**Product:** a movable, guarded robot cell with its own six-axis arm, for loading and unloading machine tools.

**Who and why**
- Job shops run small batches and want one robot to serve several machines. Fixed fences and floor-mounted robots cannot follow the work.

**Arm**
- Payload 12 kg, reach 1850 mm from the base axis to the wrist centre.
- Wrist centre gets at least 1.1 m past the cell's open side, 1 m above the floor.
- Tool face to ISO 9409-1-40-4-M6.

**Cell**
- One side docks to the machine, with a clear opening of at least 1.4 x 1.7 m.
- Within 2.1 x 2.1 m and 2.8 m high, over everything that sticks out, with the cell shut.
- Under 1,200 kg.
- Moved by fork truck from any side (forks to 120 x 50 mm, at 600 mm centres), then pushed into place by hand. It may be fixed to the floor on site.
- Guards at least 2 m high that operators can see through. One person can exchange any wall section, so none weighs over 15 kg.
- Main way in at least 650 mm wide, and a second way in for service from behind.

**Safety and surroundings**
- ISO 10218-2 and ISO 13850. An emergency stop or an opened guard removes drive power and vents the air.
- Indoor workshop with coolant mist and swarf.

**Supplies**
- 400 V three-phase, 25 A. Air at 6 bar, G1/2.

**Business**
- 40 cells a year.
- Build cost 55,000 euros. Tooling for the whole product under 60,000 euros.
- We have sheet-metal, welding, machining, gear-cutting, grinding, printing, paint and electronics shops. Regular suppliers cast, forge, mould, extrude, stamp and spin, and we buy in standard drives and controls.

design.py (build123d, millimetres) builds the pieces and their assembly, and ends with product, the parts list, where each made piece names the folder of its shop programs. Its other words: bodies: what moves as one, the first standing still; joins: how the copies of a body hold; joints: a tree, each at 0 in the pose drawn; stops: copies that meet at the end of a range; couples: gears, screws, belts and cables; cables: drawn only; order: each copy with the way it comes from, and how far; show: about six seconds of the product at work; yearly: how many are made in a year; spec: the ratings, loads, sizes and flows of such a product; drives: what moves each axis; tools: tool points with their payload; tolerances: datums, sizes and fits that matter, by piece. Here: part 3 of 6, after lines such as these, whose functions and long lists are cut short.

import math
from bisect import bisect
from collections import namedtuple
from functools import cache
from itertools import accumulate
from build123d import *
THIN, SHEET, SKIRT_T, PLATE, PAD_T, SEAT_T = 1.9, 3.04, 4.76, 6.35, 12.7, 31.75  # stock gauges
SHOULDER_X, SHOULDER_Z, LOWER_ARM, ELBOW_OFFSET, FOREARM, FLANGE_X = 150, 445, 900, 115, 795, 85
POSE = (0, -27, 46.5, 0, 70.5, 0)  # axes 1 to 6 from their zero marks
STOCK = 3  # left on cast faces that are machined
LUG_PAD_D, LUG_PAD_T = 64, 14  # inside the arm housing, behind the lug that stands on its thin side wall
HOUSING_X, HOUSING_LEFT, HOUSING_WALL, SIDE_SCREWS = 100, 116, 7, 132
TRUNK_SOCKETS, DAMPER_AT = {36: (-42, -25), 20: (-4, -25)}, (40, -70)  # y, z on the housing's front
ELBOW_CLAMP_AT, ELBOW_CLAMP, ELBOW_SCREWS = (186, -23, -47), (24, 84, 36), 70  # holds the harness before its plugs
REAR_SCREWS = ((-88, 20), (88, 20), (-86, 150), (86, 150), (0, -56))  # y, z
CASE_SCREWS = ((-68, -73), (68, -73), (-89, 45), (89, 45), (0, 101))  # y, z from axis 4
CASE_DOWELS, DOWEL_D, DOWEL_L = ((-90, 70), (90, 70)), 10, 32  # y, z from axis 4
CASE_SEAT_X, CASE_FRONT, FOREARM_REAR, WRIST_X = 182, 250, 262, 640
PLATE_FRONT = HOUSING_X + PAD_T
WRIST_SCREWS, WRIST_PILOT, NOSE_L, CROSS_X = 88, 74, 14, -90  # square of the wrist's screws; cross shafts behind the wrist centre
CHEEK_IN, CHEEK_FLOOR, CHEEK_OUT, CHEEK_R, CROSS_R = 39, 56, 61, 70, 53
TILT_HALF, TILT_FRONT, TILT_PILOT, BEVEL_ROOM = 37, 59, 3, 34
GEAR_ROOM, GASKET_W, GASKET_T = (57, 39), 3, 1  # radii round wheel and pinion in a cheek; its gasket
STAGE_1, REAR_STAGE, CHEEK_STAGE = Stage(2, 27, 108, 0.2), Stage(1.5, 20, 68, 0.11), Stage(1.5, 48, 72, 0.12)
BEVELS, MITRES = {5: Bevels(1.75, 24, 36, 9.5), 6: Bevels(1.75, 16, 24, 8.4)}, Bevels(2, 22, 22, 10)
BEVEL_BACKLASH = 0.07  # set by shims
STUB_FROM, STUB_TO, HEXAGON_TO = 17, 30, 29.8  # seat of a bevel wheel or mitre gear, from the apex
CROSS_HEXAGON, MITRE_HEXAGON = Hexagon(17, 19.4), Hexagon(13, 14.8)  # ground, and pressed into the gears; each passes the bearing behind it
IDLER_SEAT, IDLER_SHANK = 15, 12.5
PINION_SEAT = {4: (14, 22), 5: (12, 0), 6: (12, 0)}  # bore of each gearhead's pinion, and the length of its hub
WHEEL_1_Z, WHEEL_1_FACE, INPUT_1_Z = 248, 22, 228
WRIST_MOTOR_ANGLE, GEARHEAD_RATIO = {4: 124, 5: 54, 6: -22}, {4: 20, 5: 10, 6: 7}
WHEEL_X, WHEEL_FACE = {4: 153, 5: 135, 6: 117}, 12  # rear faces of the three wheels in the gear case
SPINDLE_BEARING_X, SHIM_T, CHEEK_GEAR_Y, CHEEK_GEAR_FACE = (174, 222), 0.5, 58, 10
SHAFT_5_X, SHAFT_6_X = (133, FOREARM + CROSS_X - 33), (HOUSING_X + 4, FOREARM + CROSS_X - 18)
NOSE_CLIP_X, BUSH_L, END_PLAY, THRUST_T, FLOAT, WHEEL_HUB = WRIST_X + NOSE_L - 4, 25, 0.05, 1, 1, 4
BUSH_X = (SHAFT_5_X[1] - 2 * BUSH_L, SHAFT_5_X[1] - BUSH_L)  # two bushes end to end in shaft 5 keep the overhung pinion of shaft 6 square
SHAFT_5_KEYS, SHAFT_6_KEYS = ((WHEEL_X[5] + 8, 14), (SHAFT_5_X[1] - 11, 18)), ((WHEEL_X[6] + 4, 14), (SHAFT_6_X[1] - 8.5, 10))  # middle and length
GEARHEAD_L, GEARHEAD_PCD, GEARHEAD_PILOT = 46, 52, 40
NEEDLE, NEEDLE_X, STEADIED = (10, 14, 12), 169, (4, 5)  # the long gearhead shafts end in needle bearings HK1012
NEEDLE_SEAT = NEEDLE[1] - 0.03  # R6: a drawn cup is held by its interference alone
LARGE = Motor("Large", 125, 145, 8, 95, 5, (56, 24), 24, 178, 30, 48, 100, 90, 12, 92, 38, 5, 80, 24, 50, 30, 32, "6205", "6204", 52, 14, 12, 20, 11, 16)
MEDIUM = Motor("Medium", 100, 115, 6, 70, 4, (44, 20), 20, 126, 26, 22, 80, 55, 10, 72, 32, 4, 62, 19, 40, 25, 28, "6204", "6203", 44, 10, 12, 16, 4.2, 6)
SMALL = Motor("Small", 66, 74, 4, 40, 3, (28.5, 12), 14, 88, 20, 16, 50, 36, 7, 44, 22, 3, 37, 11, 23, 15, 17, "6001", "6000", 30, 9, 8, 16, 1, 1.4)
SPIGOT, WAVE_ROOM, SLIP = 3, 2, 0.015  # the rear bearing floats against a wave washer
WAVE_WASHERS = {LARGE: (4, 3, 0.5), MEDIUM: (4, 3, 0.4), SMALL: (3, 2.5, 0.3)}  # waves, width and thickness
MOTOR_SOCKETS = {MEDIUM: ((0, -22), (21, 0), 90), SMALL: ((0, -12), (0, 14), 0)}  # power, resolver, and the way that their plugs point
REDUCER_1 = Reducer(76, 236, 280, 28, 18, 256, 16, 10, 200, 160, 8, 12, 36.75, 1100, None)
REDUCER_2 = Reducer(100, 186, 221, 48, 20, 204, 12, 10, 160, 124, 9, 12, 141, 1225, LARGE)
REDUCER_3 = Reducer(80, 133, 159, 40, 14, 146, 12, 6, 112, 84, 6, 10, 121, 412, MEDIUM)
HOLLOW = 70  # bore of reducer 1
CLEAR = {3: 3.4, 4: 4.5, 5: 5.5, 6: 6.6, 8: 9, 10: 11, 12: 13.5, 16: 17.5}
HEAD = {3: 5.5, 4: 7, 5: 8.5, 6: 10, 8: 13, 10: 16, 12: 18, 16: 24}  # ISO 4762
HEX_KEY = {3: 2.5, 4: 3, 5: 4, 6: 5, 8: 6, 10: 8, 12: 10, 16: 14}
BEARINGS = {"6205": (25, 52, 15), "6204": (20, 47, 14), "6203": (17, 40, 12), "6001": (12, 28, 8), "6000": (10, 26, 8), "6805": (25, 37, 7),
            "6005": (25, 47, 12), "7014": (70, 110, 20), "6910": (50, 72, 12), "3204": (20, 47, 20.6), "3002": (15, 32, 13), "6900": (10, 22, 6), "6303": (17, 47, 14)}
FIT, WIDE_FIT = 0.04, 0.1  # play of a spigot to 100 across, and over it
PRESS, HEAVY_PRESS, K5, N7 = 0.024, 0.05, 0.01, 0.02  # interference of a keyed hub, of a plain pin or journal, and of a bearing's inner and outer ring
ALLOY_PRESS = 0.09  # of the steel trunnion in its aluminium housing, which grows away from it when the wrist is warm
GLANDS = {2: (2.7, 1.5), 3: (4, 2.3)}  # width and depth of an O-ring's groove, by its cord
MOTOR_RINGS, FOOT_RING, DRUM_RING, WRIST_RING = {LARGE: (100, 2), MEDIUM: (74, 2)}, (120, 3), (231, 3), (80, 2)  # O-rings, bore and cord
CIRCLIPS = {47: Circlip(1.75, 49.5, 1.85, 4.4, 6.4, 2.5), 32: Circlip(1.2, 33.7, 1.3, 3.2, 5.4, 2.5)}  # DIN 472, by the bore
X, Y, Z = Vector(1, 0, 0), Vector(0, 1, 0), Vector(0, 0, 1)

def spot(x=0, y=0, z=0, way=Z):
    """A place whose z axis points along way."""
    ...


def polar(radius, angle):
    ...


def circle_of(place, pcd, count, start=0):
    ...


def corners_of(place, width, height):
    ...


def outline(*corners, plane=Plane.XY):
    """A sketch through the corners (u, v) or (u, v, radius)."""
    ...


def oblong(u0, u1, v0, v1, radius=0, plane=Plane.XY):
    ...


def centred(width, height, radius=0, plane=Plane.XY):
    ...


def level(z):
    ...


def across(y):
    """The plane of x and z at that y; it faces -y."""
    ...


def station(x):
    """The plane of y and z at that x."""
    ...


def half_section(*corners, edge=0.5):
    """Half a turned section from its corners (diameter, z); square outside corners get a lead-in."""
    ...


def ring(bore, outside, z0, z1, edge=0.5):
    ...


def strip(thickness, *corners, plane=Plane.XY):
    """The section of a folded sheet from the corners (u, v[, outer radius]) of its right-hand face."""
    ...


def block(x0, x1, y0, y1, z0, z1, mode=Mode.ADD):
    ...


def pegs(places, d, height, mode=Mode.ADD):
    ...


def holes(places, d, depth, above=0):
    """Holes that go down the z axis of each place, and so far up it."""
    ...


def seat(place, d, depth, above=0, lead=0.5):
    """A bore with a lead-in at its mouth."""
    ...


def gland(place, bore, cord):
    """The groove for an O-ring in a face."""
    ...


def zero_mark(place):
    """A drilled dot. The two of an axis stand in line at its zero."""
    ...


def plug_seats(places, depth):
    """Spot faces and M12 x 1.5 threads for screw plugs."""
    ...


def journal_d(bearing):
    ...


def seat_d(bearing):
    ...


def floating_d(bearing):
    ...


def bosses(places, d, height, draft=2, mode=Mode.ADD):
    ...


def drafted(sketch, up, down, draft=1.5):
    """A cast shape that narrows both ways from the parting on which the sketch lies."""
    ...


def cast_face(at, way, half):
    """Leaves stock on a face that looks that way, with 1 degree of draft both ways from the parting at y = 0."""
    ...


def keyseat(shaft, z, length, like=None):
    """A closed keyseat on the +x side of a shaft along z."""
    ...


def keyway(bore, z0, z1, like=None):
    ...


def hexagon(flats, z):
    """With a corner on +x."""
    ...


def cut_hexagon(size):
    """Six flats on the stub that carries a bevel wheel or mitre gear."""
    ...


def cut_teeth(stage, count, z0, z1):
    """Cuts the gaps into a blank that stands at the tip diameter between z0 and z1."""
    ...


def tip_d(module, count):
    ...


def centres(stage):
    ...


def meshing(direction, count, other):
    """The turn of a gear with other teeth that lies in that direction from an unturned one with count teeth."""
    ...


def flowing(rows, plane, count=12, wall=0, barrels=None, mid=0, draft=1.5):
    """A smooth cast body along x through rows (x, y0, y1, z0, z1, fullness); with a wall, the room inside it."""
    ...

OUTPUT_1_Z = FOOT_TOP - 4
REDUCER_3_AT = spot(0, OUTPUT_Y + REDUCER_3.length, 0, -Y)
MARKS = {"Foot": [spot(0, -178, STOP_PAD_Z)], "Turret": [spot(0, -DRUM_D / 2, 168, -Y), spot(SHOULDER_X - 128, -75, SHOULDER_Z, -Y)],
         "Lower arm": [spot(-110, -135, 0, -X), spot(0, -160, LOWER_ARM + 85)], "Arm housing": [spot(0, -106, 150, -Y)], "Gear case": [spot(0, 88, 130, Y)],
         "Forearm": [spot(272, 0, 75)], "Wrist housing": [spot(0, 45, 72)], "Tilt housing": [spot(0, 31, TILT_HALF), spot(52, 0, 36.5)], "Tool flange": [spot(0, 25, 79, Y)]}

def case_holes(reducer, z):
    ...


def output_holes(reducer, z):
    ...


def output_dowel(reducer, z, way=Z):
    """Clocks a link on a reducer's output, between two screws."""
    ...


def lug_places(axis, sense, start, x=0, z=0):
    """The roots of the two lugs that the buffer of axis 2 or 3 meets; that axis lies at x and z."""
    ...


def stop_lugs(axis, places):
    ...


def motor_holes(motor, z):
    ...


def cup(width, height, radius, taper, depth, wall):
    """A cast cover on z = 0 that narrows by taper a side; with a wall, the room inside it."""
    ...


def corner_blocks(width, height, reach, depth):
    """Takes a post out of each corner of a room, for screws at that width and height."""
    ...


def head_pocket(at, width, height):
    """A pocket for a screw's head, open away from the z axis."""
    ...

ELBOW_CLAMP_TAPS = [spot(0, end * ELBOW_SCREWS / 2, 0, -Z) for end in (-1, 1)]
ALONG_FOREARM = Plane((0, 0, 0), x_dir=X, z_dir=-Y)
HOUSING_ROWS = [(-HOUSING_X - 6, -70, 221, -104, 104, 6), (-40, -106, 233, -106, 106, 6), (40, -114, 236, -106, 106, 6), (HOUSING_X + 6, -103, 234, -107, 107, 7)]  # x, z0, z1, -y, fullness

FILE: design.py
COVER_ROWS = [(-STOCK, -72, 222, -104, 104, 6), (18, -58, 213, -99, 99, 5), (40, -28, 196, -84, 84, 5), (47, -8, 182, -68, 68, 4)]  # the same, backward from the housing
REAR_COVER_AT = spot(-HOUSING_X, 0, 0, -X) * Rot(0, 0, 180)
SIDE_COVER_AT, SIDE_COVER_D = spot(0, HOUSING_LEFT, 0, Y), 76
BRACKET_TAPS = [spot(HOUSING_X, y, -76, X) for y in (-50, -4)]
ELBOW_LUGS = lug_places(3, 1, -90)


def wrist_motor_at(axis):
    """y and z of that axis's motor, from axis 4."""
    return polar(centres(REAR_STAGE), WRIST_MOTOR_ANGLE[axis])


@cache
def arm_housing_outside():
    with BuildPart() as housing:
        add(flowing(HOUSING_ROWS, ALONG_FOREARM, 8))
        drafted(oblong(-84, -36, 220, 243, 6, across(0)), 48, 48, 3)  # pads for the user's equipment
        drafted(oblong(-62, -8, -124, -96, 6, across(0)), 54, 54, 3)
        stop_lugs(3, ELBOW_LUGS)
        for way in (X, -X):
            cast_face(way * HOUSING_X, way, 110)
        extrude(-centred(176, 176, 24, across(0)), HOUSING_LEFT + STOCK, taper=1.5)  # pad of the side cover
        bosses([spot(way=-Y)], 186, 88)
    return housing.part


@cache
def arm_housing_core():
    with BuildPart() as core:
        add(flowing(HOUSING_ROWS, ALONG_FOREARM, 8, HOUSING_WALL))
        block(HOUSING_X - 20, 200, -200, 200, -200, 300, Mode.SUBTRACT)
        block(-200, 15 - HOUSING_X, -200, 200, -200, 300, Mode.SUBTRACT)
        holes([spot(0, -62, 0, Y)], 176, 60)  # flange for the reducer
        holes(ELBOW_LUGS[:1], LUG_PAD_D, LUG_PAD_T, HOUSING_WALL)
        holes(corners_of(SIDE_COVER_AT, SIDE_SCREWS, SIDE_SCREWS), 26, 20.5)
        extrude(outline((-75, 128, 8), (-75, 207, 8), (77, 207, 8), (77, 128, 3), (97, 128, 6), (97, 54, 6), (22, 54, 8), (-30, 90, 20), plane=station(HOUSING_X - 24)), 60)
        extrude(outline((-76, -40, 22), (76, -40, 22), (76, 54, 3), (97, 54, 6), (97, 128, 6), (76, 128, 3), (76, 205, 8), (-76, 205, 8),
                        plane=station(19 - HOUSING_X)), -55)  # the wrist's motors come out here
        extrude(-centred(124, 124, 30, across(80)), HOUSING_LEFT - 72)
        pegs([spot(0, -50, 0, -Y)], REDUCER_3.body - 6, 62)
    return core.part


@cache
def make_arm_housing():
    flange = REDUCER_3_AT * Pos(0, 0, REDUCER_3.flange_z)
    with BuildPart() as housing:
        add(arm_housing_outside().cut(arm_housing_core()))
        block(HOUSING_X, 200, -200, 200, -200, 300, Mode.SUBTRACT)
        block(-200, -HOUSING_X, -200, 200, -200, 300, Mode.SUBTRACT)
        block(-95, 95, HOUSING_LEFT, 200, -95, 95, Mode.SUBTRACT)
        holes([flange], REDUCER_3.flange + 7, 0, 30)
        seat(flange, REDUCER_3.body + WIDE_FIT, 24)
        holes([flange * at for at in case_holes(REDUCER_3, 0)], REDUCER_3.screw, 17)
        holes([spot(HOUSING_X, y, ELBOW_OFFSET + z, X) for y, z in CASE_SCREWS] + [spot(HOUSING_X, *DAMPER_AT, X)], 8, 21)
        holes([spot(HOUSING_X, y, ELBOW_OFFSET + z, X) for y, z in CASE_DOWELS], DOWEL_D, 12)
        for d, at in TRUNK_SOCKETS.items():  # M36 x 1.5 and M20 x 1.5
            holes([spot(HOUSING_X, *at, X)], d, 21)
        holes(BRACKET_TAPS, 6, 16)
        holes([spot(90, 87, 205, Y)], 14, 0, 20)  # pocket
        zero_mark(*MARKS["Arm housing"])
        holes([spot(-HOUSING_X, y, z, -X) for y, z in REAR_SCREWS], 6, 16)
        holes(corners_of(SIDE_COVER_AT, SIDE_SCREWS, SIDE_SCREWS), 6, 16)
    return housing.part


@cache
def make_damper():
    """The rubber bumper on the housing's front."""
    with BuildPart() as damper:
        revolve(outline((0, -14), (4, -14), (4, 0), (20, 0), (20, 8), (13, 56, 8), (0, 56), plane=Plane.XZ))
    return damper.part


@cache
def make_harness_bracket():
    """Carries the clamp that keeps pull and twist off the harness's plugs."""
    (x, y, z), (length, width, _) = ELBOW_CLAMP_AT, ELBOW_CLAMP
    with BuildPart() as bracket:
        extrude(strip(SKIRT_T, (x + length / 2, z), (HOUSING_X, z, 12), (HOUSING_X, -90), plane=across(y + width / 2)), width)
        holes([at * Pos(0, 0, SKIRT_T) for at in BRACKET_TAPS], CLEAR[6], SKIRT_T)
        holes([Pos(x, y, z - SKIRT_T) * at for at in ELBOW_CLAMP_TAPS], CLEAR[6], SKIRT_T)
    return bracket.part


def rear_cover_holes(z):
    return [spot(-y, height, z) for y, height in REAR_SCREWS]


UPRIGHT = Plane((0, 0, 0), x_dir=Z, z_dir=-X)


@cache
def rear_cover_outside():
    return flowing(COVER_ROWS, UPRIGHT, 8)


@cache
def rear_cover_room():
    with BuildPart() as room:
        add(flowing([(x if x < 0 else x - 5, z0 + 7, z1 - 7, y0 + 6, y1 - 6, n) for x, z0, z1, y0, y1, n in COVER_ROWS], UPRIGHT, 8))
        for at, (y, z) in zip(rear_cover_holes(-STOCK - 1), REAR_SCREWS):  # screw posts, run out to the wall
            turn = (180 if y > 0 else 0) if y else math.copysign(90, z)
            extrude(at * Rot(0, 0, turn) * oblong(-10, 40, -10, 10, 9.5), 52, taper=-1.5, mode=Mode.SUBTRACT)
    return room.part


@cache
def make_rear_cover():
    with BuildPart() as cover:
        add(rear_cover_outside().cut(rear_cover_room()))
        block(-200, 200, -200, 300, -10, 0, Mode.SUBTRACT)
        holes(rear_cover_holes(14), CLEAR[6], 14)
        holes(rear_cover_holes(14), 12, 0, 40)
    return cover.part


@cache
def side_cover_outside(wall=0):
    return cup(170, 170, 24, 15, SIDE_COVER_D, wall)


@cache
def side_cover_room():
    with BuildPart() as room:
        add(side_cover_outside(5))
        corner_blocks(SIDE_SCREWS, SIDE_SCREWS, 10, SIDE_COVER_D)
    return room.part


@cache
def make_side_cover():
    with BuildPart() as cover:
        add(side_cover_outside().cut(side_cover_room()))
        block(-200, 200, -200, 200, -10, 0, Mode.SUBTRACT)
        holes(corners_of(spot(z=14), SIDE_SCREWS, SIDE_SCREWS), CLEAR[6], 14)
        for at in corners_of(spot(z=14), SIDE_SCREWS, SIDE_SCREWS):
            head_pocket(at, 15, SIDE_COVER_D)
    return cover.part


def case_outline(z, inset=0, radius=52):
    return oblong(inset - 105, 105 - inset, inset - 93, 115 - inset, radius, level(z))


def gearhead_holes(z):
    return circle_of(spot(z=z), GEARHEAD_PCD, 4, 45)


@cache
def make_motor_plate():
    """Carries the three wrist drives between housing and gear case."""
    with BuildPart() as plate:
        extrude(case_outline(0), PAD_T)
        holes([spot(*at, PAD_T) for at in CASE_SCREWS], CLEAR[8], PAD_T)
        holes([spot(*at, PAD_T) for at in CASE_DOWELS], DOWEL_D, PAD_T)
        seat(spot(z=PAD_T), floating_d("6000"), PLATE_FRONT - SHAFT_6_X[0] + FLOAT)
        for axis in GEARHEAD_RATIO:
            place = spot(*wrist_motor_at(axis))
            holes([place * Pos(0, 0, PAD_T)], GEARHEAD_PILOT + FIT, PAD_T)
            holes([place * at for at in gearhead_holes(PAD_T)], CLEAR[4], PAD_T)
            holes([place * at for at in gearhead_holes(PAD_T)], 8, 4.7)
    return plate.part


CASE_L = CASE_FRONT - PLATE_FRONT
CASE_PLUGS = [spot(100, -27, 50, X), spot(-100, 27, 50, -X)]
NEEDLE_SEATS = [spot(*wrist_motor_at(axis), NEEDLE_X - PLATE_FRONT, -Z) for axis in STEADIED]


@cache
def gear_case_outside():
    with BuildPart() as case:
        loft([case_outline(-STOCK), case_outline(66, 4, 54), case_outline(104, 9, 66), centred(160, 160, 76, level(CASE_L + STOCK))], ruled=True)
        extrude(oblong(-22, 22, -110, -66, 6, level(-STOCK)), 92, taper=2)  # pad under the case
    return case.part


@cache
def gear_case_room():
    with BuildPart() as room:
        revolve(outline((0, -STOCK), (88, -STOCK), (85, 60, 40), (80, 100, 6), (68, 100, 5), (66, 58, 3), (52, 58, 3), (47, CASE_L + STOCK), (0, CASE_L + STOCK), plane=Plane.XZ))
        bosses([at * Pos(0, 0, -50) for at in NEEDLE_SEATS], 28, 50 + STOCK, mode=Mode.SUBTRACT)
    return room.part


@cache
def make_gear_case():
    outside, width = seat_d("7014"), BEARINGS["7014"][2]
    rear, front = (x - PLATE_FRONT for x in SPINDLE_BEARING_X)
    with BuildPart() as case:
        add(gear_case_outside().cut(gear_case_room()))
        block(-200, 200, -200, 200, -10, 0, Mode.SUBTRACT)
        block(-200, 200, -200, 200, CASE_L, CASE_L + 10, Mode.SUBTRACT)
        holes([spot(z=rear + width)], outside, 30)
        seat(spot(z=CASE_L), outside, CASE_L - front)
        seats = [spot(*at, CASE_SEAT_X - PLATE_FRONT) for at in CASE_SCREWS]
        holes(seats, CLEAR[8], CASE_L)
        holes([spot(*at, 0, -Z) for at in CASE_DOWELS], DOWEL_D, 12)
        for at in seats:
            head_pocket(at, 18, CASE_L)
        holes(NEEDLE_SEATS, 26, 0, 6)
        for at in NEEDLE_SEATS:
            seat(at, NEEDLE_SEAT, NEEDLE[2] + 1)
        plug_seats(CASE_PLUGS, 26)
        zero_mark(*MARKS["Gear case"])
    return case.part


# ================================================================ forearm
FOREARM_ROWS = [(FOREARM_REAR - 5, -76, 76, -76, 76, 2), (300, -73, 73, -73, 73, 2), (345, -66, 66, -66, 66, 2), (375, -54, 54, -53, 53, 2.2), (430, -51, 51, -49, 49, 2.6),
                (560, -48, 48, -46, 46, 2.6), (590, -51, 51, -49, 49, 2.8), (615, -64, 64, -60, 60, 5), (WRIST_X + NOSE_L + 5, -66, 66, -62, 62, 6)]
SPINDLE_PCD, SPINDLE_PILOT, WHEEL_4_PCD = 128, 108, 57
WRIST_SEAT_X, FOREARM_PLUG = WRIST_X - 22, spot(306, 67, 14, Y)


@cache
def forearm_outside():
    with BuildPart() as arm:
        add(flowing(FOREARM_ROWS, ALONG_FOREARM, 24))
        cast_face((FOREARM_REAR, 0, 0), -X, 80)
        cast_face((WRIST_X + NOSE_L, 0, 0), X, 80)
    return arm.part


@cache
def forearm_core():
    with BuildPart() as core:
        revolve(half_section((0, 200), (102, 203), (102, 292), (122, 300), (112, 340), (86, 378), (78, 560), (74, 590), (40, 612), (40, 710), (0, 711), edge=0))
    return spot(way=X) * core.part

@cache
def make_forearm():
    rear, front = spot(FOREARM_REAR, way=-X), spot(WRIST_X + NOSE_L, way=X)
    with BuildPart() as arm:
        add(forearm_outside().cut(forearm_core()))
        holes([rear], 200, 0, 10)
        seat(rear, SPINDLE_PILOT + WIDE_FIT, 6)
        holes(circle_of(rear, SPINDLE_PCD, 8), 6, 18)
        holes([front], 200, 0, 10)
        with Locations(spot(WRIST_X, way=X)):
            add(Solid.revolve(half_section((WRIST_PILOT - FIT, 0), (200, 0), (200, NOSE_L), (WRIST_PILOT - FIT - 2, NOSE_L), (WRIST_PILOT - FIT, NOSE_L - 1), edge=0), 360, Axis.Z), mode=Mode.SUBTRACT)
        seat(front, seat_d("6005"), WRIST_X + NOSE_L - NOSE_CLIP_X + BEARINGS["6005"][2])
        pegs([spot(NOSE_CLIP_X, way=X)], CIRCLIPS[47].groove, CIRCLIPS[47].slot, Mode.SUBTRACT)
        holes(corners_of(spot(WRIST_X, way=X), WRIST_SCREWS, WRIST_SCREWS), CLEAR[8], 24)
        for y in (-1, 1):
            for z in (-1, 1):  # pockets for the wrist's screws
                extrude(oblong(WRIST_SEAT_X - 60, WRIST_SEAT_X, z * 53 - 21, z * 53 + 21, 5, across(y * 35)), -40 * y, mode=Mode.SUBTRACT)
        plug_seats([FOREARM_PLUG], 14)
        zero_mark(*MARKS["Forearm"])
    return arm.part


@cache
def make_spindle():
    """The hollow axle of axis 4."""
    rear, front = SPINDLE_BEARING_X
    journal, shoulder = journal_d("7014"), front + BEARINGS["7014"][2] + SHIM_T
    with BuildPart() as spindle:
        revolve(half_section((44, rear), (journal, rear), (journal, shoulder), (80, shoulder), (80, CASE_FRONT + 2), (148, CASE_FRONT + 2), (148, FOREARM_REAR), (SPINDLE_PILOT, FOREARM_REAR),
                             (SPINDLE_PILOT, FOREARM_REAR + 5), (44, FOREARM_REAR + 5)))
        holes(circle_of(spot(z=FOREARM_REAR), SPINDLE_PCD, 8), CLEAR[6], 12)
        holes(circle_of(spot(z=CASE_FRONT + 8.5), SPINDLE_PCD, 8), 11, 8)
        holes(circle_of(spot(z=rear, way=-Z), WHEEL_4_PCD, 6), 5, 14)
    return spindle.part


@cache
def make_axis_4_wheel():
    """Clamps the spindle's bearings."""
    tip, hub = tip_d(REAR_STAGE.module, REAR_STAGE.wheel), SPINDLE_BEARING_X[0] - WHEEL_X[4]
    outside, width = floating_d("6805"), BEARINGS["6805"][2] + FLOAT
    with BuildPart() as wheel:
        revolve(half_section((outside, 0), (tip, 0), (tip, WHEEL_FACE), (80, WHEEL_FACE), (80, hub), (44 - FIT, hub), (44 - FIT, hub + 4), (33, hub + 4), (33, width), (outside, width), edge=0.4))
        cut_teeth(REAR_STAGE, REAR_STAGE.wheel, 0, WHEEL_FACE)
        holes(circle_of(spot(way=-Z), WHEEL_4_PCD, 6), CLEAR[5], hub)
        holes(circle_of(spot(way=-Z), WHEEL_4_PCD, 6), 9.5, 5.5)
    return wheel.part


@cache
def make_keyed_gear(stage, count, bore, face, hub, before, after, like=None):
    """A spur gear on z = 0 with a hub before and after its teeth."""
    tip, shaft, bore = tip_d(stage.module, count), bore, bore - PRESS
    start = [(bore, -before), (hub, -before), (hub, 0)] if before else [(bore, 0)]
    end = [(hub, face), (hub, face + after), (bore, face + after)] if after else [(bore, face)]
    with BuildPart() as gear:
        revolve(half_section(*start, (tip, 0), (tip, face), *end, edge=0.4))
        cut_teeth(stage, count, 0, face)
        keyway(shaft, -before, face + after, like)
    return gear.part


def make_axis_1_pinion():
    return make_keyed_gear(STAGE_1, STAGE_1.pinion, LARGE.shaft, WHEEL_1_FACE + 2, 36, 0, 14)


def make_wrist_pinion(axis=5):
    """That of axis 4 carries two to three times the others' torque, and has a hub for a long key."""
    bore, hub = PINION_SEAT[axis]
    return make_keyed_gear(REAR_STAGE, REAR_STAGE.pinion, bore, WHEEL_FACE + 2, 25, hub, 0)


def make_axis_5_wheel():
    return make_keyed_gear(REAR_STAGE, REAR_STAGE.wheel, journal_d("6805"), WHEEL_FACE, 42, 0, WHEEL_HUB, 12)


def make_axis_6_wheel():
    return make_keyed_gear(REAR_STAGE, REAR_STAGE.wheel, 12, WHEEL_FACE, 25, WHEEL_HUB, 0)


@cache
def make_idler_wheel():
    """Press pins and puller screws reach the trunnion through its holes."""
    with BuildPart() as wheel:
        add(make_keyed_gear(CHEEK_STAGE, CHEEK_STAGE.wheel, IDLER_SEAT, CHEEK_GEAR_FACE, 24, CHEEK_GEAR_Y - IDLER_HUB_Y, 0))
        holes(circle_of(spot(z=CHEEK_GEAR_FACE), PULLER_PCD, 3, 60), 9, CHEEK_GEAR_FACE)
    return wheel.part


@cache
def make_axis_1_wheel():
    """Screwed to the input sleeve of reducer 1."""
    tip, rise = tip_d(STAGE_1.module, STAGE_1.wheel), WHEEL_1_Z - INPUT_1_Z
    top = rise + WHEEL_1_FACE
    with BuildPart() as wheel:
        revolve(half_section((HOLLOW, 0), (100 + FIT, 0), (100 + FIT, -4), (112, -4), (112, rise), (tip, rise), (tip, top), (190, top), (190, rise + 10), (100, rise + 10), (100, 14), (HOLLOW, 14)))
        cut_teeth(STAGE_1, STAGE_1.wheel, rise, top)
        holes(circle_of(spot(z=14), 85, 6), CLEAR[6], 14)
    return wheel.part


@cache
def make_shaft_5():
    """The hollow shaft that drives axis 5."""
    rear, front = SHAFT_5_X
    start, end = WHEEL_X[4] + BEARINGS["6805"][2], NOSE_CLIP_X - BEARINGS["6005"][2]
    journal = journal_d("6005")
    with BuildPart() as shaft:
        revolve(half_section((15.875, rear), (journal, rear), (journal, start), (28.575, start), (28.575, end), (journal, end), (journal, front),
                             (18, front), (18, BUSH_X[0]), (15.875, BUSH_X[0]), edge=0.4))
        for z, length in SHAFT_5_KEYS:
            keyseat(25, z, length, 12)
    return shaft.part


@cache
def make_shaft_6():
    """The inner shaft that drives axis 6. The bushes in shaft 5 lie between its front shoulder and its pinion's thrust washer."""
    (rear, front), journal = SHAFT_6_X, journal_d("6000")
    step, start, end = rear + BEARINGS["6000"][2], WHEEL_X[6] + WHEEL_FACE, BUSH_X[0] - END_PLAY
    with BuildPart() as shaft:
        revolve(half_section((0, rear), (journal, rear), (journal, step), (12, step), (12, start), (14.287, start), (14.287, end), (12, end), (12, front), (0, front), edge=0.4))
        for z, length in SHAFT_6_KEYS:
            keyseat(12, z, length)
    return shaft.part


@cache
def make_shaft_bush():
    with BuildPart() as bush:
        revolve(ring(12.05, 18, 0, BUSH_L, 0.2))
    return bush.part


# ================================================================ wrist: origin where axes 4, 5 and 6 meet
WRIST_BACK, CIRCLIP_Y = WRIST_X - FOREARM, STUB_TO + BEARINGS["3204"][2]
WRIST_PLUGS = [spot(CROSS_X - 20 + 8 * side, 0, 63 * side, Z * side) for side in (1, -1)]
CHEEK_SCREWS = [polar(CHEEK_R - 6.5, angle) for angle in (-100, -50, 0, 50, 100)] + [(CROSS_X + x, z) for x, z in (polar(CROSS_R - 6.5, angle) for angle in (110, 180, 250))]
# How far each gear of the wrist is turned, so that all teeth are in mesh
CHEEK_TURN = {5: POSE[4], 6: 180 / MITRES.pinion - POSE[4]}
CROSS_TURN = {axis: turn + meshing(180 - turn, CHEEK_STAGE.wheel, CHEEK_STAGE.pinion) for axis, turn in CHEEK_TURN.items()}
PINION_TURN = {axis: -((CROSS_TURN[axis] * pair.wheel + 180) % 360) / pair.pinion for axis, pair in BEVELS.items()}


def pear(front, rear, plane):
    """The outline round the wheel on axis 5 and the pinion on the cross shaft."""
    lean = 90 + math.degrees(math.asin((front - rear) / -CROSS_X))
    a, b = [Vector(*polar(front, side * lean)) for side in (-1, 1)], [Vector(*polar(rear, side * lean)) + X * CROSS_X for side in (-1, 1)]
    return plane * Face(Wire([Edge.make_three_point_arc(a[0], X * front, a[1]), Edge.make_line(a[1], b[1]),
                              Edge.make_three_point_arc(b[1], X * (CROSS_X - rear), b[0]), Edge.make_line(b[0], a[0])]))


@cache
def wrist_housing_outside():
    r = CHEEK_R + 4
    with BuildPart() as wrist:
        drafted(outline((WRIST_BACK - STOCK - 3, -66), (-70, -66, 200), (-20, -r, 100), (r, -r, r - 1), (r, r, r - 1), (-20, r, 100), (-70, 66, 200), (WRIST_BACK - STOCK - 3, 66),
                        plane=across(0)), CHEEK_OUT + STOCK, CHEEK_OUT + STOCK, 2.5)
    return wrist.part


@cache
def wrist_housing_cores():
    """The fork's gap, and the bevel gears' room, each with its prints."""
    with BuildPart() as gap:
        extrude(outline((-100, -98), (110, -98), (110, 98), (-100, 98), (CROSS_X + 45, 0, BEVEL_ROOM + 5), plane=across(CHEEK_IN)), 2 * CHEEK_IN)
    with BuildPart() as room:
        r = BEVEL_ROOM
        extrude(outline((WRIST_BACK + 26, -r), (CROSS_X + r, -r, r - 1), (CROSS_X + r, r, r - 1), (WRIST_BACK + 26, r), plane=across(27)), 54)
        pegs([spot(WRIST_BACK + 30, way=-X)], WRIST_PILOT - 6, 110)
    return gap.part, room.part


@cache
def make_wrist_housing():
    back = spot(WRIST_BACK, way=-X)
    with BuildPart() as wrist:
        add(wrist_housing_outside().cut(*wrist_housing_cores()))
        block(-200, WRIST_BACK, -100, 100, -100, 100, Mode.SUBTRACT)
        seat(back, WRIST_PILOT, NOSE_L + 4)
        gland(back, *WRIST_RING)
        holes(corners_of(back, WRIST_SCREWS, WRIST_SCREWS), 8, 23)
        for side in (-1, 1):
            face = spot(0, side * CHEEK_OUT, 0, Y * side)
            floor = face * Pos(0, 0, CHEEK_FLOOR - CHEEK_OUT)
            extrude(centred(400, 200, 0, Plane(face)), 10, mode=Mode.SUBTRACT)
            extrude(pear(*GEAR_ROOM, Plane(floor)), 10, mode=Mode.SUBTRACT)
            seat(floor, seat_d("6910"), BEARINGS["6910"][2])
            holes([floor], 62, 20)  # shaft seal
            seat(floor * Pos(CROSS_X, 0), seat_d("3204"), 26)
            holes([floor * Pos(CROSS_X, 0)], 40, 32)
            pegs([spot(CROSS_X, side * CIRCLIP_Y, 0, Y * side)], CIRCLIPS[47].groove, CIRCLIPS[47].slot, Mode.SUBTRACT)
            holes([face * Pos(*at) for at in CHEEK_SCREWS], 4, 13)
        plug_seats(WRIST_PLUGS, 32)
        zero_mark(*MARKS["Wrist housing"])
    return wrist.part


@cache
def make_wrist_cover():
    with BuildPart() as cover:
        extrude(pear(CHEEK_R, CROSS_R, Plane.XY), PAD_T)
        chamfer(cover.edges().group_by(Axis.Z)[-1], 2)
        extrude(pear(*GEAR_ROOM, Plane.XY), 8.5, mode=Mode.SUBTRACT)
        extrude(pear(*[r + GASKET_W + 0.3 for r in GEAR_ROOM], Plane.XY), 0.8 * GASKET_T, mode=Mode.SUBTRACT)  # seat of the gasket
        holes([spot(*at, 7.5) for at in CHEEK_SCREWS], CLEAR[4], 7.5)
        holes([spot(*at, 7.5) for at in CHEEK_SCREWS], 8, 0, 8)
    return cover.part


@cache
def make_wrist_gasket():
    with BuildPart() as gasket:
        extrude(pear(*[r + GASKET_W for r in GEAR_ROOM], Plane.XY), GASKET_T)
        extrude(pear(*GEAR_ROOM, Plane.XY), GASKET_T, mode=Mode.SUBTRACT)
    return gasket.part


TILT_SCREWS, ROLLER_OUTER_PCD, ROLLER_INNER_PCD, PULLER_PCD, IDLER_HUB_Y = 36, 57, 28, 41, 52
TRUNNION_IN, STEADY_Y, TILT_PLUG = 25, 20, spot(9, 0, -TILT_HALF, -Z)  # the trunnion's inner end; the idler shaft's bearing in the left wall
PULLER_TAPS = circle_of(spot(z=CHEEK_FLOOR + 1.4), PULLER_PCD, 3, 60)


def tilt_screws(z, way=Z):
    return circle_of(spot(z=z, way=way), TILT_SCREWS, 6, 30)


def tilt_dowels(way):
    return circle_of(spot(z=TILT_HALF - 3, way=way), TILT_SCREWS, 2)


@cache
def make_tilt_housing():
    left, nose = spot(way=Y), spot(TILT_FRONT, way=X)
    with BuildPart() as housing:
        extrude(outline((-TILT_HALF, -TILT_HALF, TILT_HALF), (42, -TILT_HALF), (42, TILT_HALF), (-TILT_HALF, TILT_HALF, TILT_HALF), plane=across(TILT_HALF)), 2 * TILT_HALF)
        pegs([spot(42, way=X)], 73, TILT_FRONT + TILT_PILOT - 42)
        seat(spot(0, -TILT_HALF, 0, -Y), BEARINGS["6910"][0] - ALLOY_PRESS, TILT_HALF + STEADY_Y)
        seat(spot(0, STEADY_Y, 0, -Y), BEARINGS["6900"][1] + SLIP, BEARINGS["6900"][2] + 1.5)
        seat(spot(0, TILT_HALF, 0, Y), journal_d("6910") + 0.02, 3)
        holes([left * at for at in tilt_screws(TILT_HALF - 3)], 6, 15)
        holes([left * at for at in tilt_dowels(Z)], 6, 8)
        holes([nose], 70 + FIT, 0, TILT_PILOT)
        seat(nose, BEARINGS["6303"][1] + SLIP, TILT_FRONT - 16)
        holes(circle_of(nose, ROLLER_OUTER_PCD, 6), 3, 10)
        holes([TILT_PLUG], 12, 19)  # M12 x 1.5
        for at in MARKS["Tilt housing"]:
            zero_mark(at)
    return housing.part


@cache
def make_tilt_wheel():
    """Its hub is the left journal of axis 5."""
    tip, top = tip_d(CHEEK_STAGE.module, CHEEK_STAGE.wheel), CHEEK_GEAR_Y + CHEEK_GEAR_FACE
    journal = journal_d("6910")
    with BuildPart() as wheel:
        revolve(half_section((0, TILT_HALF - 3), (journal, TILT_HALF - 3), (journal, CHEEK_FLOOR), (56, CHEEK_FLOOR), (56, CHEEK_GEAR_Y), (tip, CHEEK_GEAR_Y), (tip, top), (0, top), edge=0.4))
        cut_teeth(CHEEK_STAGE, CHEEK_STAGE.wheel, CHEEK_GEAR_Y, top)
        holes(tilt_screws(top), CLEAR[6], 40)
        holes(tilt_screws(top), 11, CHEEK_GEAR_FACE)
        holes(tilt_dowels(-Z), 6, 9)
    return wheel.part


@cache
def make_trunnion():
    """The right journal of axis 5."""
    journal, outside, shoulder, clip = journal_d("6910"), floating_d("3002"), STUB_TO + BEARINGS["3002"][2], CIRCLIPS[32]
    with BuildPart() as trunnion:
        revolve(half_section((outside, TRUNNION_IN), (journal, TRUNNION_IN), (journal, CHEEK_FLOOR), (56, CHEEK_FLOOR), (56, CHEEK_FLOOR + 1.4), (27, CHEEK_FLOOR + 1.4),
                             (27, shoulder), (outside, shoulder), edge=0.4))
        pegs([spot(z=STUB_TO - clip.slot)], clip.groove, clip.slot, Mode.SUBTRACT)
        holes(PULLER_TAPS, 4, 10)
    return trunnion.part


@cache
def make_idler_shaft():
    """Runs through the wrist's centre, with a bearing on each side of its mitre gear."""
    steady, journal, shoulder, top = journal_d("6900"), journal_d("3002"), STUB_TO + BEARINGS["3002"][2], CHEEK_GEAR_Y + CHEEK_GEAR_FACE
    end, stub = -STEADY_Y - BEARINGS["6900"][2], MITRE_HEXAGON.corners
    with BuildPart() as shaft:
        revolve(half_section((0, end), (steady, end), (steady, -STEADY_Y), (IDLER_SHANK, -STEADY_Y), (IDLER_SHANK, STUB_FROM), (stub, STUB_FROM), (stub, HEXAGON_TO), (journal, HEXAGON_TO + 0.4),
                             (journal, shoulder), (19, shoulder), (19, IDLER_HUB_Y), (IDLER_SEAT, IDLER_HUB_Y), (IDLER_SEAT, top), (0, top), edge=0.4))
        cut_hexagon(MITRE_HEXAGON)
        keyseat(IDLER_SEAT, IDLER_HUB_Y + 8, 14)
    return shaft.part


@cache
def make_cross_shaft():
    """Takes a bevel wheel inside the wrist, which bears on the inner ring through its shim."""
    tip, top, journal = tip_d(CHEEK_STAGE.module, CHEEK_STAGE.pinion), CHEEK_GEAR_Y + CHEEK_GEAR_FACE, journal_d("3204")
    stub = CROSS_HEXAGON.corners
    with BuildPart() as shaft:
        revolve(half_section((0, STUB_FROM), (stub, STUB_FROM), (stub, HEXAGON_TO), (journal, HEXAGON_TO), (journal, CIRCLIP_Y), (27, CIRCLIP_Y), (27, CHEEK_GEAR_Y), (tip, CHEEK_GEAR_Y),
                             (tip, top), (0, top), edge=0.4))
        cut_teeth(CHEEK_STAGE, CHEEK_STAGE.pinion, CHEEK_GEAR_Y, top)
        cut_hexagon(CROSS_HEXAGON)
    return shaft.part


@cache
def make_bevel(pair, count, hub, nose, end, bore, start=0, through=0, like=None, front=0, largest=100, turn=0):
    """One gear of a ground straight bevel pair of 20 degrees, from the apex, with a tooth at turn from +x; front and largest trim its tips.
    A keyed bore begins at start."""
    mate = pair.pinion + pair.wheel - count
    pitch, cone = math.atan2(count, mate), pair.module * math.hypot(count, mate) / 2
    base, tip, root = math.asin(math.sin(pitch) * math.cos(math.radians(20))), pitch + math.atan(pair.module / cone), pitch - math.atan(1.25 * pair.module / cone)
    involute = lambda a: math.acos(min(math.cos(a) / math.cos(base), 1)) / math.sin(base) - math.acos(min(math.tan(base) / math.tan(a), 1))
    half_gap = lambda a: math.degrees((math.pi + BEVEL_BACKLASH / pair.module) / (2 * count) - involute(pitch) + involute(a))
    corner = lambda distance, a: (2 * distance * math.sin(a) / math.cos(a - pitch), distance * math.cos(a) / math.cos(a - pitch))
    toe, heel, flank = corner(cone - pair.face, root), corner(cone, root), max(base, root)

    def gap(z):
        rise, fall = ([Vector(*polar(z * math.tan(a), 180 / count + side * half_gap(a)), z) for a in (root, flank, (2 * flank + tip) / 3, tip + 0.01)] for side in (-1, 1))
        floor = [fall[1], fall[0], rise[0], rise[1]] if flank > root else [fall[1], rise[1]]
        return Wire([Edge.make_three_point_arc(*rise[1:]), Edge.make_line(rise[3], fall[3]), Edge.make_three_point_arc(*fall[:0:-1]), *map(Edge.make_line, floor, floor[1:])])

    inside = [(bore - PRESS, end), (bore - PRESS, start), (through, start), (through, toe[1] - 0.2)] if start else [(0, end), (0, toe[1] - 0.2)]
    with BuildPart() as gear:
        revolve(half_section(*inside, (toe[0] - 0.4, toe[1] - 0.2), corner(cone - pair.face, tip), corner(cone, tip), (heel[0] - 0.4, heel[1] + 0.2), (hub, heel[1] + 0.2),
                             (hub, end - 1), (nose, end - 1), (nose, end), edge=0.4))
        with PolarLocations(0, count, turn):
            add(Solid.make_loft([gap(toe[1] - 4), gap(heel[1] + 1)], True), mode=Mode.SUBTRACT)
        pegs([spot(z=front)], largest, end, Mode.INTERSECT)
        if start:
            keyway(bore, max(start, 21), end, like)
        else:
            extrude(hexagon(bore - PRESS, 0), end, mode=Mode.SUBTRACT)
    return gear.part


def make_bevel_pinion(axis):
    if axis == 5:
        return make_bevel(BEVELS[5], BEVELS[5].pinion, 35, 32, FOREARM + CROSS_X - NOSE_CLIP_X, 25, FOREARM + CROSS_X - SHAFT_5_X[1], 22, 12, turn=PINION_TURN[5])
    return make_bevel(BEVELS[6], BEVELS[6].pinion, 21, 20, FOREARM + CROSS_X - SHAFT_5_X[1] - THRUST_T, 12, FOREARM + CROSS_X - SHAFT_6_X[1], 6, turn=PINION_TURN[6])


def make_bevel_wheel(axis):
    """Wheel 5 is faced, so that pinion 6 passes it."""
    return make_bevel(BEVELS[axis], BEVELS[axis].wheel, 30, 27, STUB_TO - SHIM_T, CROSS_HEXAGON.flats, front={5: 15.8, 6: 0}[axis])


def make_mitre_gear():
    return make_bevel(MITRES, MITRES.pinion, 28, 21, STUB_TO - SHIM_T, MITRE_HEXAGON.flats, largest=46)


@cache
def make_roller_outer_ring():
    with BuildPart() as outer:
        revolve(half_section((42.1, 0), (70, 0), (70, 12), (42.1, 12), (42.1, 9), (46.1, 6), (42.1, 3)))
        holes(circle_of(spot(z=12), ROLLER_OUTER_PCD, 6), CLEAR[3], 12)
        holes(circle_of(spot(z=12), ROLLER_OUTER_PCD, 6), 6.5, 3.3)
    return outer.part


@cache
def make_roller_inner_ring():
    with BuildPart() as inner:
        revolve(half_section((20, 0), (42, 0), (42, 3), (46, 6), (42, 9), (42, 12), (20, 12)))
        holes(circle_of(spot(z=12), ROLLER_INNER_PCD, 6), CLEAR[3], 12)
    return inner.part


FLANGE_TAPS, FLANGE_DOWEL = circle_of(spot(z=TILT_FRONT + 12, way=-Z), ROLLER_INNER_PCD, 6), spot(20, 0, FLANGE_X)


@cache
def make_tool_flange():
    """The face is ISO 9409-1-40-4-M6, with its 50 h8 rim, 25 H7 recess and 6 H7 dowel hole. A ball bearing beside the mitre gear takes that gear's push."""
    seat_z, journal, shoulder = TILT_FRONT + 12, journal_d("6303"), STUB_TO + BEARINGS["6303"][2]
    stub = MITRE_HEXAGON.corners
    with BuildPart() as flange:
        revolve(half_section((0, STUB_FROM), (stub, STUB_FROM), (stub, STUB_TO + 0.5), (journal, STUB_TO + 0.5), (journal, shoulder), (20, shoulder), (20, seat_z), (37, seat_z), (37, seat_z + 1),
                             (50, seat_z + 1), (50, FLANGE_X), (25, FLANGE_X), (25, FLANGE_X - 6), (0, FLANGE_X - 6), edge=0.4))
        cut_hexagon(MITRE_HEXAGON)
        holes(circle_of(spot(z=FLANGE_X), 40, 4, 45), 6, 10)
        holes([FLANGE_DOWEL], 6, 8)
        holes(FLANGE_TAPS, 3, 6)
        zero_mark(*MARKS["Tool flange"])
    return flange.part


# ================================================================ servo motors: z = 0 is the mounting face, the shaft points to -z. Insides
def motor_levels(m):
    """Where the brake, the stator's stack, the rear shield and the cover begin."""
    brake = m.flange + SPIGOT
    return brake, brake + m.brake_l + m.brake_screw + 3 + m.winding, m.flange + m.housing, m.flange + m.housing + m.shield


def motor_outline(m, z):
    """Square, with a flute in each corner for the mounting screws."""
    half, radius = m.width / 2, HEAD[m.screw] / 2 + 1.5
    notch = m.pcd / 2 / math.sqrt(2) - radius
    quarter = [(half, notch, 2), (notch, notch, radius), (notch, half, 2)]
    return outline(*[(*tuple(Vector(x, y).rotate(Axis.Z, 90 * k))[:2], r) for k in range(4) for x, y, r in quarter], plane=level(z))


def tie_holes(m, z, way=Z):
    return [spot(*tuple(Vector(*m.tie_at).rotate(Axis.Z, 90 * k))[:2], z, way) for k in range(4)]


def brake_holes(m, z):
    return circle_of(spot(z=z), m.brake_pcd, 3, 90)


def lead_way(m):
    """y and diameter of the way that the brake's and stator's leads take through the shield."""
    return -0.46 * m.stator, 0.16 * m.stator


def shaft_seal(m):
    return {25: (25, 40, 7), 20: (20, 35, 7)}.get(BEARINGS[m.front][0])


def motor_sockets(m):
    """Thread and place of the socket for power and brake, and of the resolver's; x is the way of the plug."""
    cover = motor_levels(m)[3]
    if m == LARGE:
        places = [Plane((x, m.width / 2, cover + m.cover / 2 - 2), x_dir=-Z, z_dir=Y).location for x in (-9, 17)]
    else:
        *spots, turn = MOTOR_SOCKETS[m]
        places = [spot(*at, cover + m.cover) * Rot(0, 0, turn) for at in spots]
    return list(zip((m.socket, 12), places))


def output_key(m):
    """Middle and length of the key on the shaft's end."""
    length = {LARGE: 32, MEDIUM: 25, SMALL: 14}[m]
    return 2 + length / 2 - m.out, length


def brake_key(m):
    length = {LARGE: 25, MEDIUM: 20, SMALL: 14}[m]
    return motor_levels(m)[0] + m.brake_l / 2, length


@cache
def make_motor_flange(m):
    brake = motor_levels(m)[0]
    outside, width = BEARINGS[m.front][1:]
    with BuildPart() as flange:
        extrude(centred(m.width, m.width, 12 if m == MEDIUM else m.screw), m.flange)  # motor 3 has to pass its reducer's seat
        pegs([spot(z=-SPIGOT)], m.pilot, SPIGOT)
        pegs([spot(z=m.flange)], m.stator - FIT, SPIGOT)
        seat(spot(z=brake), seat_d(m.front), width)
        holes([spot(z=brake)], outside - 10 if not shaft_seal(m) else shaft_seal(m)[1] - 4, brake + SPIGOT)
        if shaft_seal(m):
            seat(spot(z=-SPIGOT, way=-Z), shaft_seal(m)[1], shaft_seal(m)[2])
            gland(spot(way=-Z), *MOTOR_RINGS[m])
        holes(motor_holes(m, m.flange), CLEAR[m.screw], m.flange)
        holes(tie_holes(m, m.flange), CLEAR[m.tie], m.flange)
        holes(tie_holes(m, 0, -Z), HEAD[m.tie] + 1, m.tie + 1)
        holes(brake_holes(m, brake), m.brake_screw, 3 * m.brake_screw + 2)
    return flange.part


@cache
def motor_profile(m):
    with BuildSketch() as profile:
        add(motor_outline(m, 0))
        Circle(m.stator / 2 - 2, mode=Mode.SUBTRACT)
        with Locations((0, -m.stator / 2)):
            Circle(0.04 * m.stator, mode=Mode.SUBTRACT)  # channel for the brake's lead
    return profile.face()


@cache
def make_motor_housing(m):
    _, stack, shield, _ = motor_levels(m)
    with BuildPart() as housing:
        extrude(Pos(0, 0, m.flange) * motor_profile(m), m.housing, dir=Z)
        seat(spot(z=m.flange, way=-Z), m.stator, SPIGOT + 1)
        seat(spot(z=shield), m.stator, shield - stack)
        holes(tie_holes(m, m.flange, -Z) + tie_holes(m, shield), m.tie, 4 * m.tie + 2)
    return housing.part


@cache
def make_motor_shield(m):
    _, _, shield, cover = motor_levels(m)
    outside, width = BEARINGS[m.rear][1:]
    with BuildPart() as plate:
        extrude(motor_outline(m, shield), m.shield)
        pegs([spot(z=shield - SPIGOT)], m.stator - FIT, SPIGOT)
        seat(spot(z=shield - SPIGOT, way=-Z), outside + SLIP, width + WAVE_ROOM)
        seat(spot(z=cover), m.resolver, m.resolver_l)
        holes([spot(z=cover)], outside - 6, m.shield)
        holes([spot(0, lead_way(m)[0], cover)], lead_way(m)[1], m.shield + SPIGOT)
        holes(tie_holes(m, cover), CLEAR[m.tie], m.shield)
    return plate.part


@cache
def make_motor_cover(m):
    cover = motor_levels(m)[3]
    depth = m.cover - (4 if m == LARGE else 6)
    with BuildPart() as cap:
        extrude(motor_outline(m, cover), m.cover)
        holes([spot(z=cover, way=-Z)], m.stator, depth)
        holes([spot(0, lead_way(m)[0], cover, -Z)], lead_way(m)[1], depth)
        holes(tie_holes(m, cover + m.cover), CLEAR[m.tie], m.cover)
        holes(tie_holes(m, cover + m.cover), HEAD[m.tie] + 1, m.tie + 1)
        for d, at in motor_sockets(m):
            holes([at], d, 22)
    return cap.part


@cache
def make_motor_shaft(m):
    brake, stack, shield, cover = motor_levels(m)
    front, (rear, _, width) = journal_d(m.front), BEARINGS[m.rear]
    collar, bearing = brake + m.brake_l + 1, shield - SPIGOT
    steps = [(m.shaft, -m.out, -SPIGOT - 2), (front, -SPIGOT - 2, brake), (m.hub, brake, collar), (m.rotor + 4, collar, stack), (m.rotor, stack, bearing - 3),
             (rear + 4, bearing - 3, bearing), (journal_d(m.rear), bearing, bearing + width), (m.resolver_bore, bearing + width, cover)]
    with BuildPart() as shaft:
        revolve(half_section((0, -m.out), *[(d, z) for d, z0, z1 in steps for z in (z0, z1)], (0, cover), edge=0.4))
        keyseat(m.shaft, *output_key(m))
        keyseat(m.hub, *brake_key(m))
    return shaft.part


@cache
def make_wave_washer(m):
    """It stands 0.4 higher than its room, and preloads both bearings."""
    waves, width, thickness = WAVE_WASHERS[m]
    outside, count = BEARINGS[m.rear][1] - 0.6, 8 * waves
    rise = lambda k: (WAVE_ROOM + 0.4 - thickness) * (1 - math.cos(2 * math.pi * waves * k / count)) / 2 - 0.2
    inner, outer = (Edge.make_spline([Vector(*polar(d / 2, 360 * k / count), rise(k)) for k in range(count)], periodic=True) for d in (outside - 2 * width, outside))
    with BuildPart() as washer:
        add(Solid.extrude(Face.make_surface_from_curves(inner, outer), Z * thickness))
    return washer.part


def air_gap(m):
    return round(0.56 * m.stator)


@cache
def make_stator(m):
    stack, gap, rim = motor_levels(m)[1], air_gap(m) + 1, m.stator - 6
    low, high = stack - m.winding, stack + m.stack + m.winding
    with BuildPart() as stator:
        revolve(half_section((gap, stack), (gap + 3, stack), (gap + 3, low), (rim, low), (rim, stack), (m.stator - FIT, stack), (m.stator - FIT, stack + m.stack), (rim, stack + m.stack),
                             (rim, high), (gap + 3, high), (gap + 3, stack + m.stack), (gap, stack + m.stack), edge=1))
    return stator.part


@cache
def make_rotor(m):
    stack = motor_levels(m)[1]
    with BuildPart() as rotor:
        revolve(ring(m.rotor + FIT, air_gap(m), stack, stack + m.stack))
    return rotor.part


def brake_disc(m, play):
    """Hub and friction disc of a brake, with play all round."""
    brake = motor_levels(m)[0]
    hub, disc, z = m.hub + 10 + 2 * play, m.brake_pcd - m.brake_screw - 4 + 2 * play, brake + 6
    return [(hub, z - play), (disc, z - play), (disc, z + 4 + play), (hub, z + 4 + play)]


@cache
def make_brake_body(m):
    brake, slot = motor_levels(m)[0], brake_disc(m, 0.3)
    with BuildPart() as body:
        revolve(half_section((slot[0][0], brake), *slot, (slot[0][0], brake + m.brake_l), (m.brake, brake + m.brake_l), (m.brake, brake)))
        holes(brake_holes(m, brake + m.brake_l), CLEAR[m.brake_screw], m.brake_l)
    return body.part


@cache
def make_brake_disc(m):
    brake, disc = motor_levels(m)[0], brake_disc(m, 0)
    low, high = brake + 1, brake + m.brake_l + 1
    with BuildPart() as hub:
        revolve(half_section((m.hub, low), (disc[0][0], low), *disc, (disc[0][0], high), (m.hub, high)))
        keyway(m.hub, low, high)
    return hub.part


@cache
def make_resolver_stator(m):
    cover = motor_levels(m)[3]
    with BuildPart() as stator:
        revolve(ring(m.resolver / 2 + 0.6, m.resolver - FIT, cover - m.resolver_l, cover))
    return stator.part


@cache
def make_resolver_rotor(m):
    cover = motor_levels(m)[3]
    with BuildPart() as rotor:
        revolve(ring(m.resolver_bore + FIT, m.resolver / 2, cover - m.resolver_l, cover))
    return rotor.part


# ================================================================ reducers: z = 0 is the input face.
def race(r, play):
    """The output carrier's outside with its main bearing, as (diameter, z)."""
    d, z = r.output + 2 * play, r.length / 2
    return [(d, 18 - play), (d, z - play), (d + 12, z - play), (d + 12, z + 14 + play), (d, z + 14 + play)]


REDUCER_PLUGS = {REDUCER_2: [spot(*at, 0, -Z) for at in ((-78, 0), (0, -78))], REDUCER_3: [spot(x, 0, REDUCER_3.length) for x in (-12, 12)]}  # for grease


def clamp_hub(bore, outside, z0, z1):
    """Slits a hub opposite its keyway, and sinks the screw that draws it shut."""
    block(-outside, 0, -0.5, 0.5, z0 - 1, z1, Mode.SUBTRACT)
    holes([spot(-(bore + outside) / 4, 4, (z0 + z1) / 2, Y)], 5, 0, outside)


ACCESS_PLUG, ACCESS_TAP = (8, 8), 10  # M8 x 1, sunk below the case's outside
REDUCER_ACCESS = {r: spot(-(r.motor.shaft + 7) / 2, r.body / 2 - 4, 12, Y) for r in (REDUCER_2, REDUCER_3)}
GEARHEAD_ACCESS = spot(-(SMALL.shaft + 22) / 4, SMALL.width / 2, 10, Y)


def clamp_access(plug):
    """The hole in a case through which a key reaches that screw; a plug shuts it afterwards."""
    holes([plug], 5, plug.position.Y)
    holes([plug], ACCESS_PLUG[0], ACCESS_TAP, 5)


@cache
def make_access_plug():
    d, length = ACCESS_PLUG
    with BuildPart() as plug:  # its taper is left off
        revolve(ring(0, d, -length, 0))
        extrude(hexagon(4, 0), -4, mode=Mode.SUBTRACT)
    return plug.part


def reducer_motor_taps(r):
    return [at * Rot(180, 0, 0) for at in motor_holes(r.motor, 0)]


@cache
def make_reducer_case(r):
    end, flange_end = r.length - 6, r.flange_z + r.flange_t
    mouth = [(r.motor.shaft + 16, 18 - 0.05), (r.motor.shaft + 16, SPIGOT + 1), (r.motor.pilot + FIT, SPIGOT + 1), (r.motor.pilot + FIT, 0)] if r.motor else [(100.1, 18 - 0.05), (100.1, 0)]
    with BuildPart() as case:
        revolve(half_section(*mouth, (r.body, 0), (r.body, r.flange_z), (r.flange, r.flange_z), (r.flange, flange_end), (r.body, flange_end), (r.body, end),
                             (r.output + 0.1, end), *race(r, 0.05)[::-1]))
        holes(case_holes(r, flange_end), CLEAR[r.screw], r.flange_t)
        if r.motor:
            holes(reducer_motor_taps(r), r.motor.screw, 17.5)
            clamp_access(REDUCER_ACCESS[r])
            if r == REDUCER_2:
                holes(REDUCER_PLUGS[r], 12, 17)
        else:
            width, depth = GLANDS[DRUM_RING[1]]
            revolve(ring(r.body - 2 * depth, r.body + 1, (r.flange_z - width) / 2, (r.flange_z + width) / 2, 0), mode=Mode.SUBTRACT)  # for the O-ring on its spigot
    return case.part


@cache
def make_reducer_output(r):
    """The carrier, with its cranks and cycloid discs."""
    inside = [(0, r.length), (0, r.length - 14), (r.motor.shaft + 15, r.length - 14), (r.motor.shaft + 15, 18)] if r.motor else [
        (HOLLOW, r.length), (HOLLOW, 40.05), (112.1, 40.05), (112.1, 29.95), (100.1, 29.95), (100.1, 18)]
    with BuildPart() as output:
        revolve(half_section(*race(r, 0), (r.output, r.length), *inside))
        holes(output_holes(r, r.length), r.out_screw, 26)
        holes([output_dowel(r, r.length)], DOWEL_D + 0.02, DOWEL_L / 2 + 1)
        if r == REDUCER_3:
            holes(REDUCER_PLUGS[r], 12, 14)
    return output.part


INPUT_1_TAPS = circle_of(spot(z=OUTPUT_1_Z + REDUCER_1.length - INPUT_1_Z, way=-Z), 85, 6)


@cache
def make_reducer_input(r):
    """The input gear: slid on the motor's keyed shaft and clamped, or in reducer 1 a hollow sleeve on its own bearings."""
    with BuildPart() as gear:
        if r.motor:
            m, bore = r.motor, r.motor.shaft + SLIP
            revolve(half_section((bore, 6), (m.shaft + 14, 6), (m.shaft + 14, m.out + 6), (m.shaft, m.out + 10), (m.shaft, r.length - 15), (0, r.length - 15), (0, m.out + 1), (bore, m.out + 1)))
            keyway(m.shaft, 6, m.out + 1)
            clamp_hub(m.shaft, m.shaft + 14, 6, 18)
        else:
            top = INPUT_1_TAPS[0].position.Z
            revolve(half_section((HOLLOW, top), (100, top), (100, 30), (112, 30), (112, 40), (HOLLOW, 40)))
            holes(INPUT_1_TAPS, 6, 16)
    return gear.part


GEARHEAD_MOTOR_TAPS = [at * Rot(180, 0, 0) for at in motor_holes(SMALL, 0)]


@cache
def make_gearhead_case():
    with BuildPart() as case:
        extrude(centred(SMALL.width, SMALL.width, 8), GEARHEAD_L)
        pegs([spot(z=GEARHEAD_L)], GEARHEAD_PILOT, 4)
        revolve(half_section((0, 0), (SMALL.pilot + FIT, 0), (SMALL.pilot + FIT, 4), (22.1, 4), (22.1, 26), (40.1, 26), (40.1, 40.05), (20.1, 40.05), (20.1, 60), (0, 60), edge=0), mode=Mode.SUBTRACT)
        holes(GEARHEAD_MOTOR_TAPS, 4, 14)
        holes(gearhead_holes(GEARHEAD_L), 4, 12)
        clamp_access(GEARHEAD_ACCESS)
    return case.part


@cache
def make_gearhead_input():
    with BuildPart() as sun:
        revolve(half_section((SMALL.shaft + SLIP, 5), (22, 5), (22, 25.5), (0, 25.5), (0, SMALL.out + 0.5), (SMALL.shaft + SLIP, SMALL.out + 0.5)))
        keyway(SMALL.shaft, 5, SMALL.out + 0.5)
        clamp_hub(SMALL.shaft, 22, 5, 15)
    return sun.part


def pinion_z(axis):
    return GEARHEAD_L + WHEEL_X[axis] - HOUSING_X - 1


def pinion_key(axis):
    """Diameter of the pinion's seat, and middle and length of its key."""
    bore, hub = PINION_SEAT[axis]
    return bore, pinion_z(axis) + (WHEEL_FACE + 2 - hub) / 2, 32 if hub else 12

@cache
def make_gearhead_output(axis):
    z, (bore, hub) = pinion_z(axis), PINION_SEAT[axis]
    with BuildPart() as carrier:
        revolve(half_section((0, 26.05), (40, 26.05), (40, 40), (20, 40), (20, z - hub), (bore, z - hub), (bore, z + WHEEL_FACE + 2), (0, z + WHEEL_FACE + 2), edge=0.4))
        keyseat(*pinion_key(axis))
        if axis in STEADIED:
            revolve(ring(0, NEEDLE[0], z + WHEEL_FACE + 1, GEARHEAD_L + NEEDLE_X + NEEDLE[2] - HOUSING_X))
    return carrier.part


# ================================================================ standard parts
@cache
def make_screw(d, length):
    with BuildPart() as screw:
        revolve(half_section((0, -length), (d - 1, -length), (d, 0.5 - length), (d, 0), (HEAD[d], 0), (HEAD[d], 0.9 * d), (HEAD[d] - 0.2 * d, d), (0, d), edge=0))
        with BuildSketch(level(d)):
            RegularPolygon(HEX_KEY[d] / 2, 6, major_radius=False)
        extrude(amount=-0.55 * d, mode=Mode.SUBTRACT)
    return screw.part
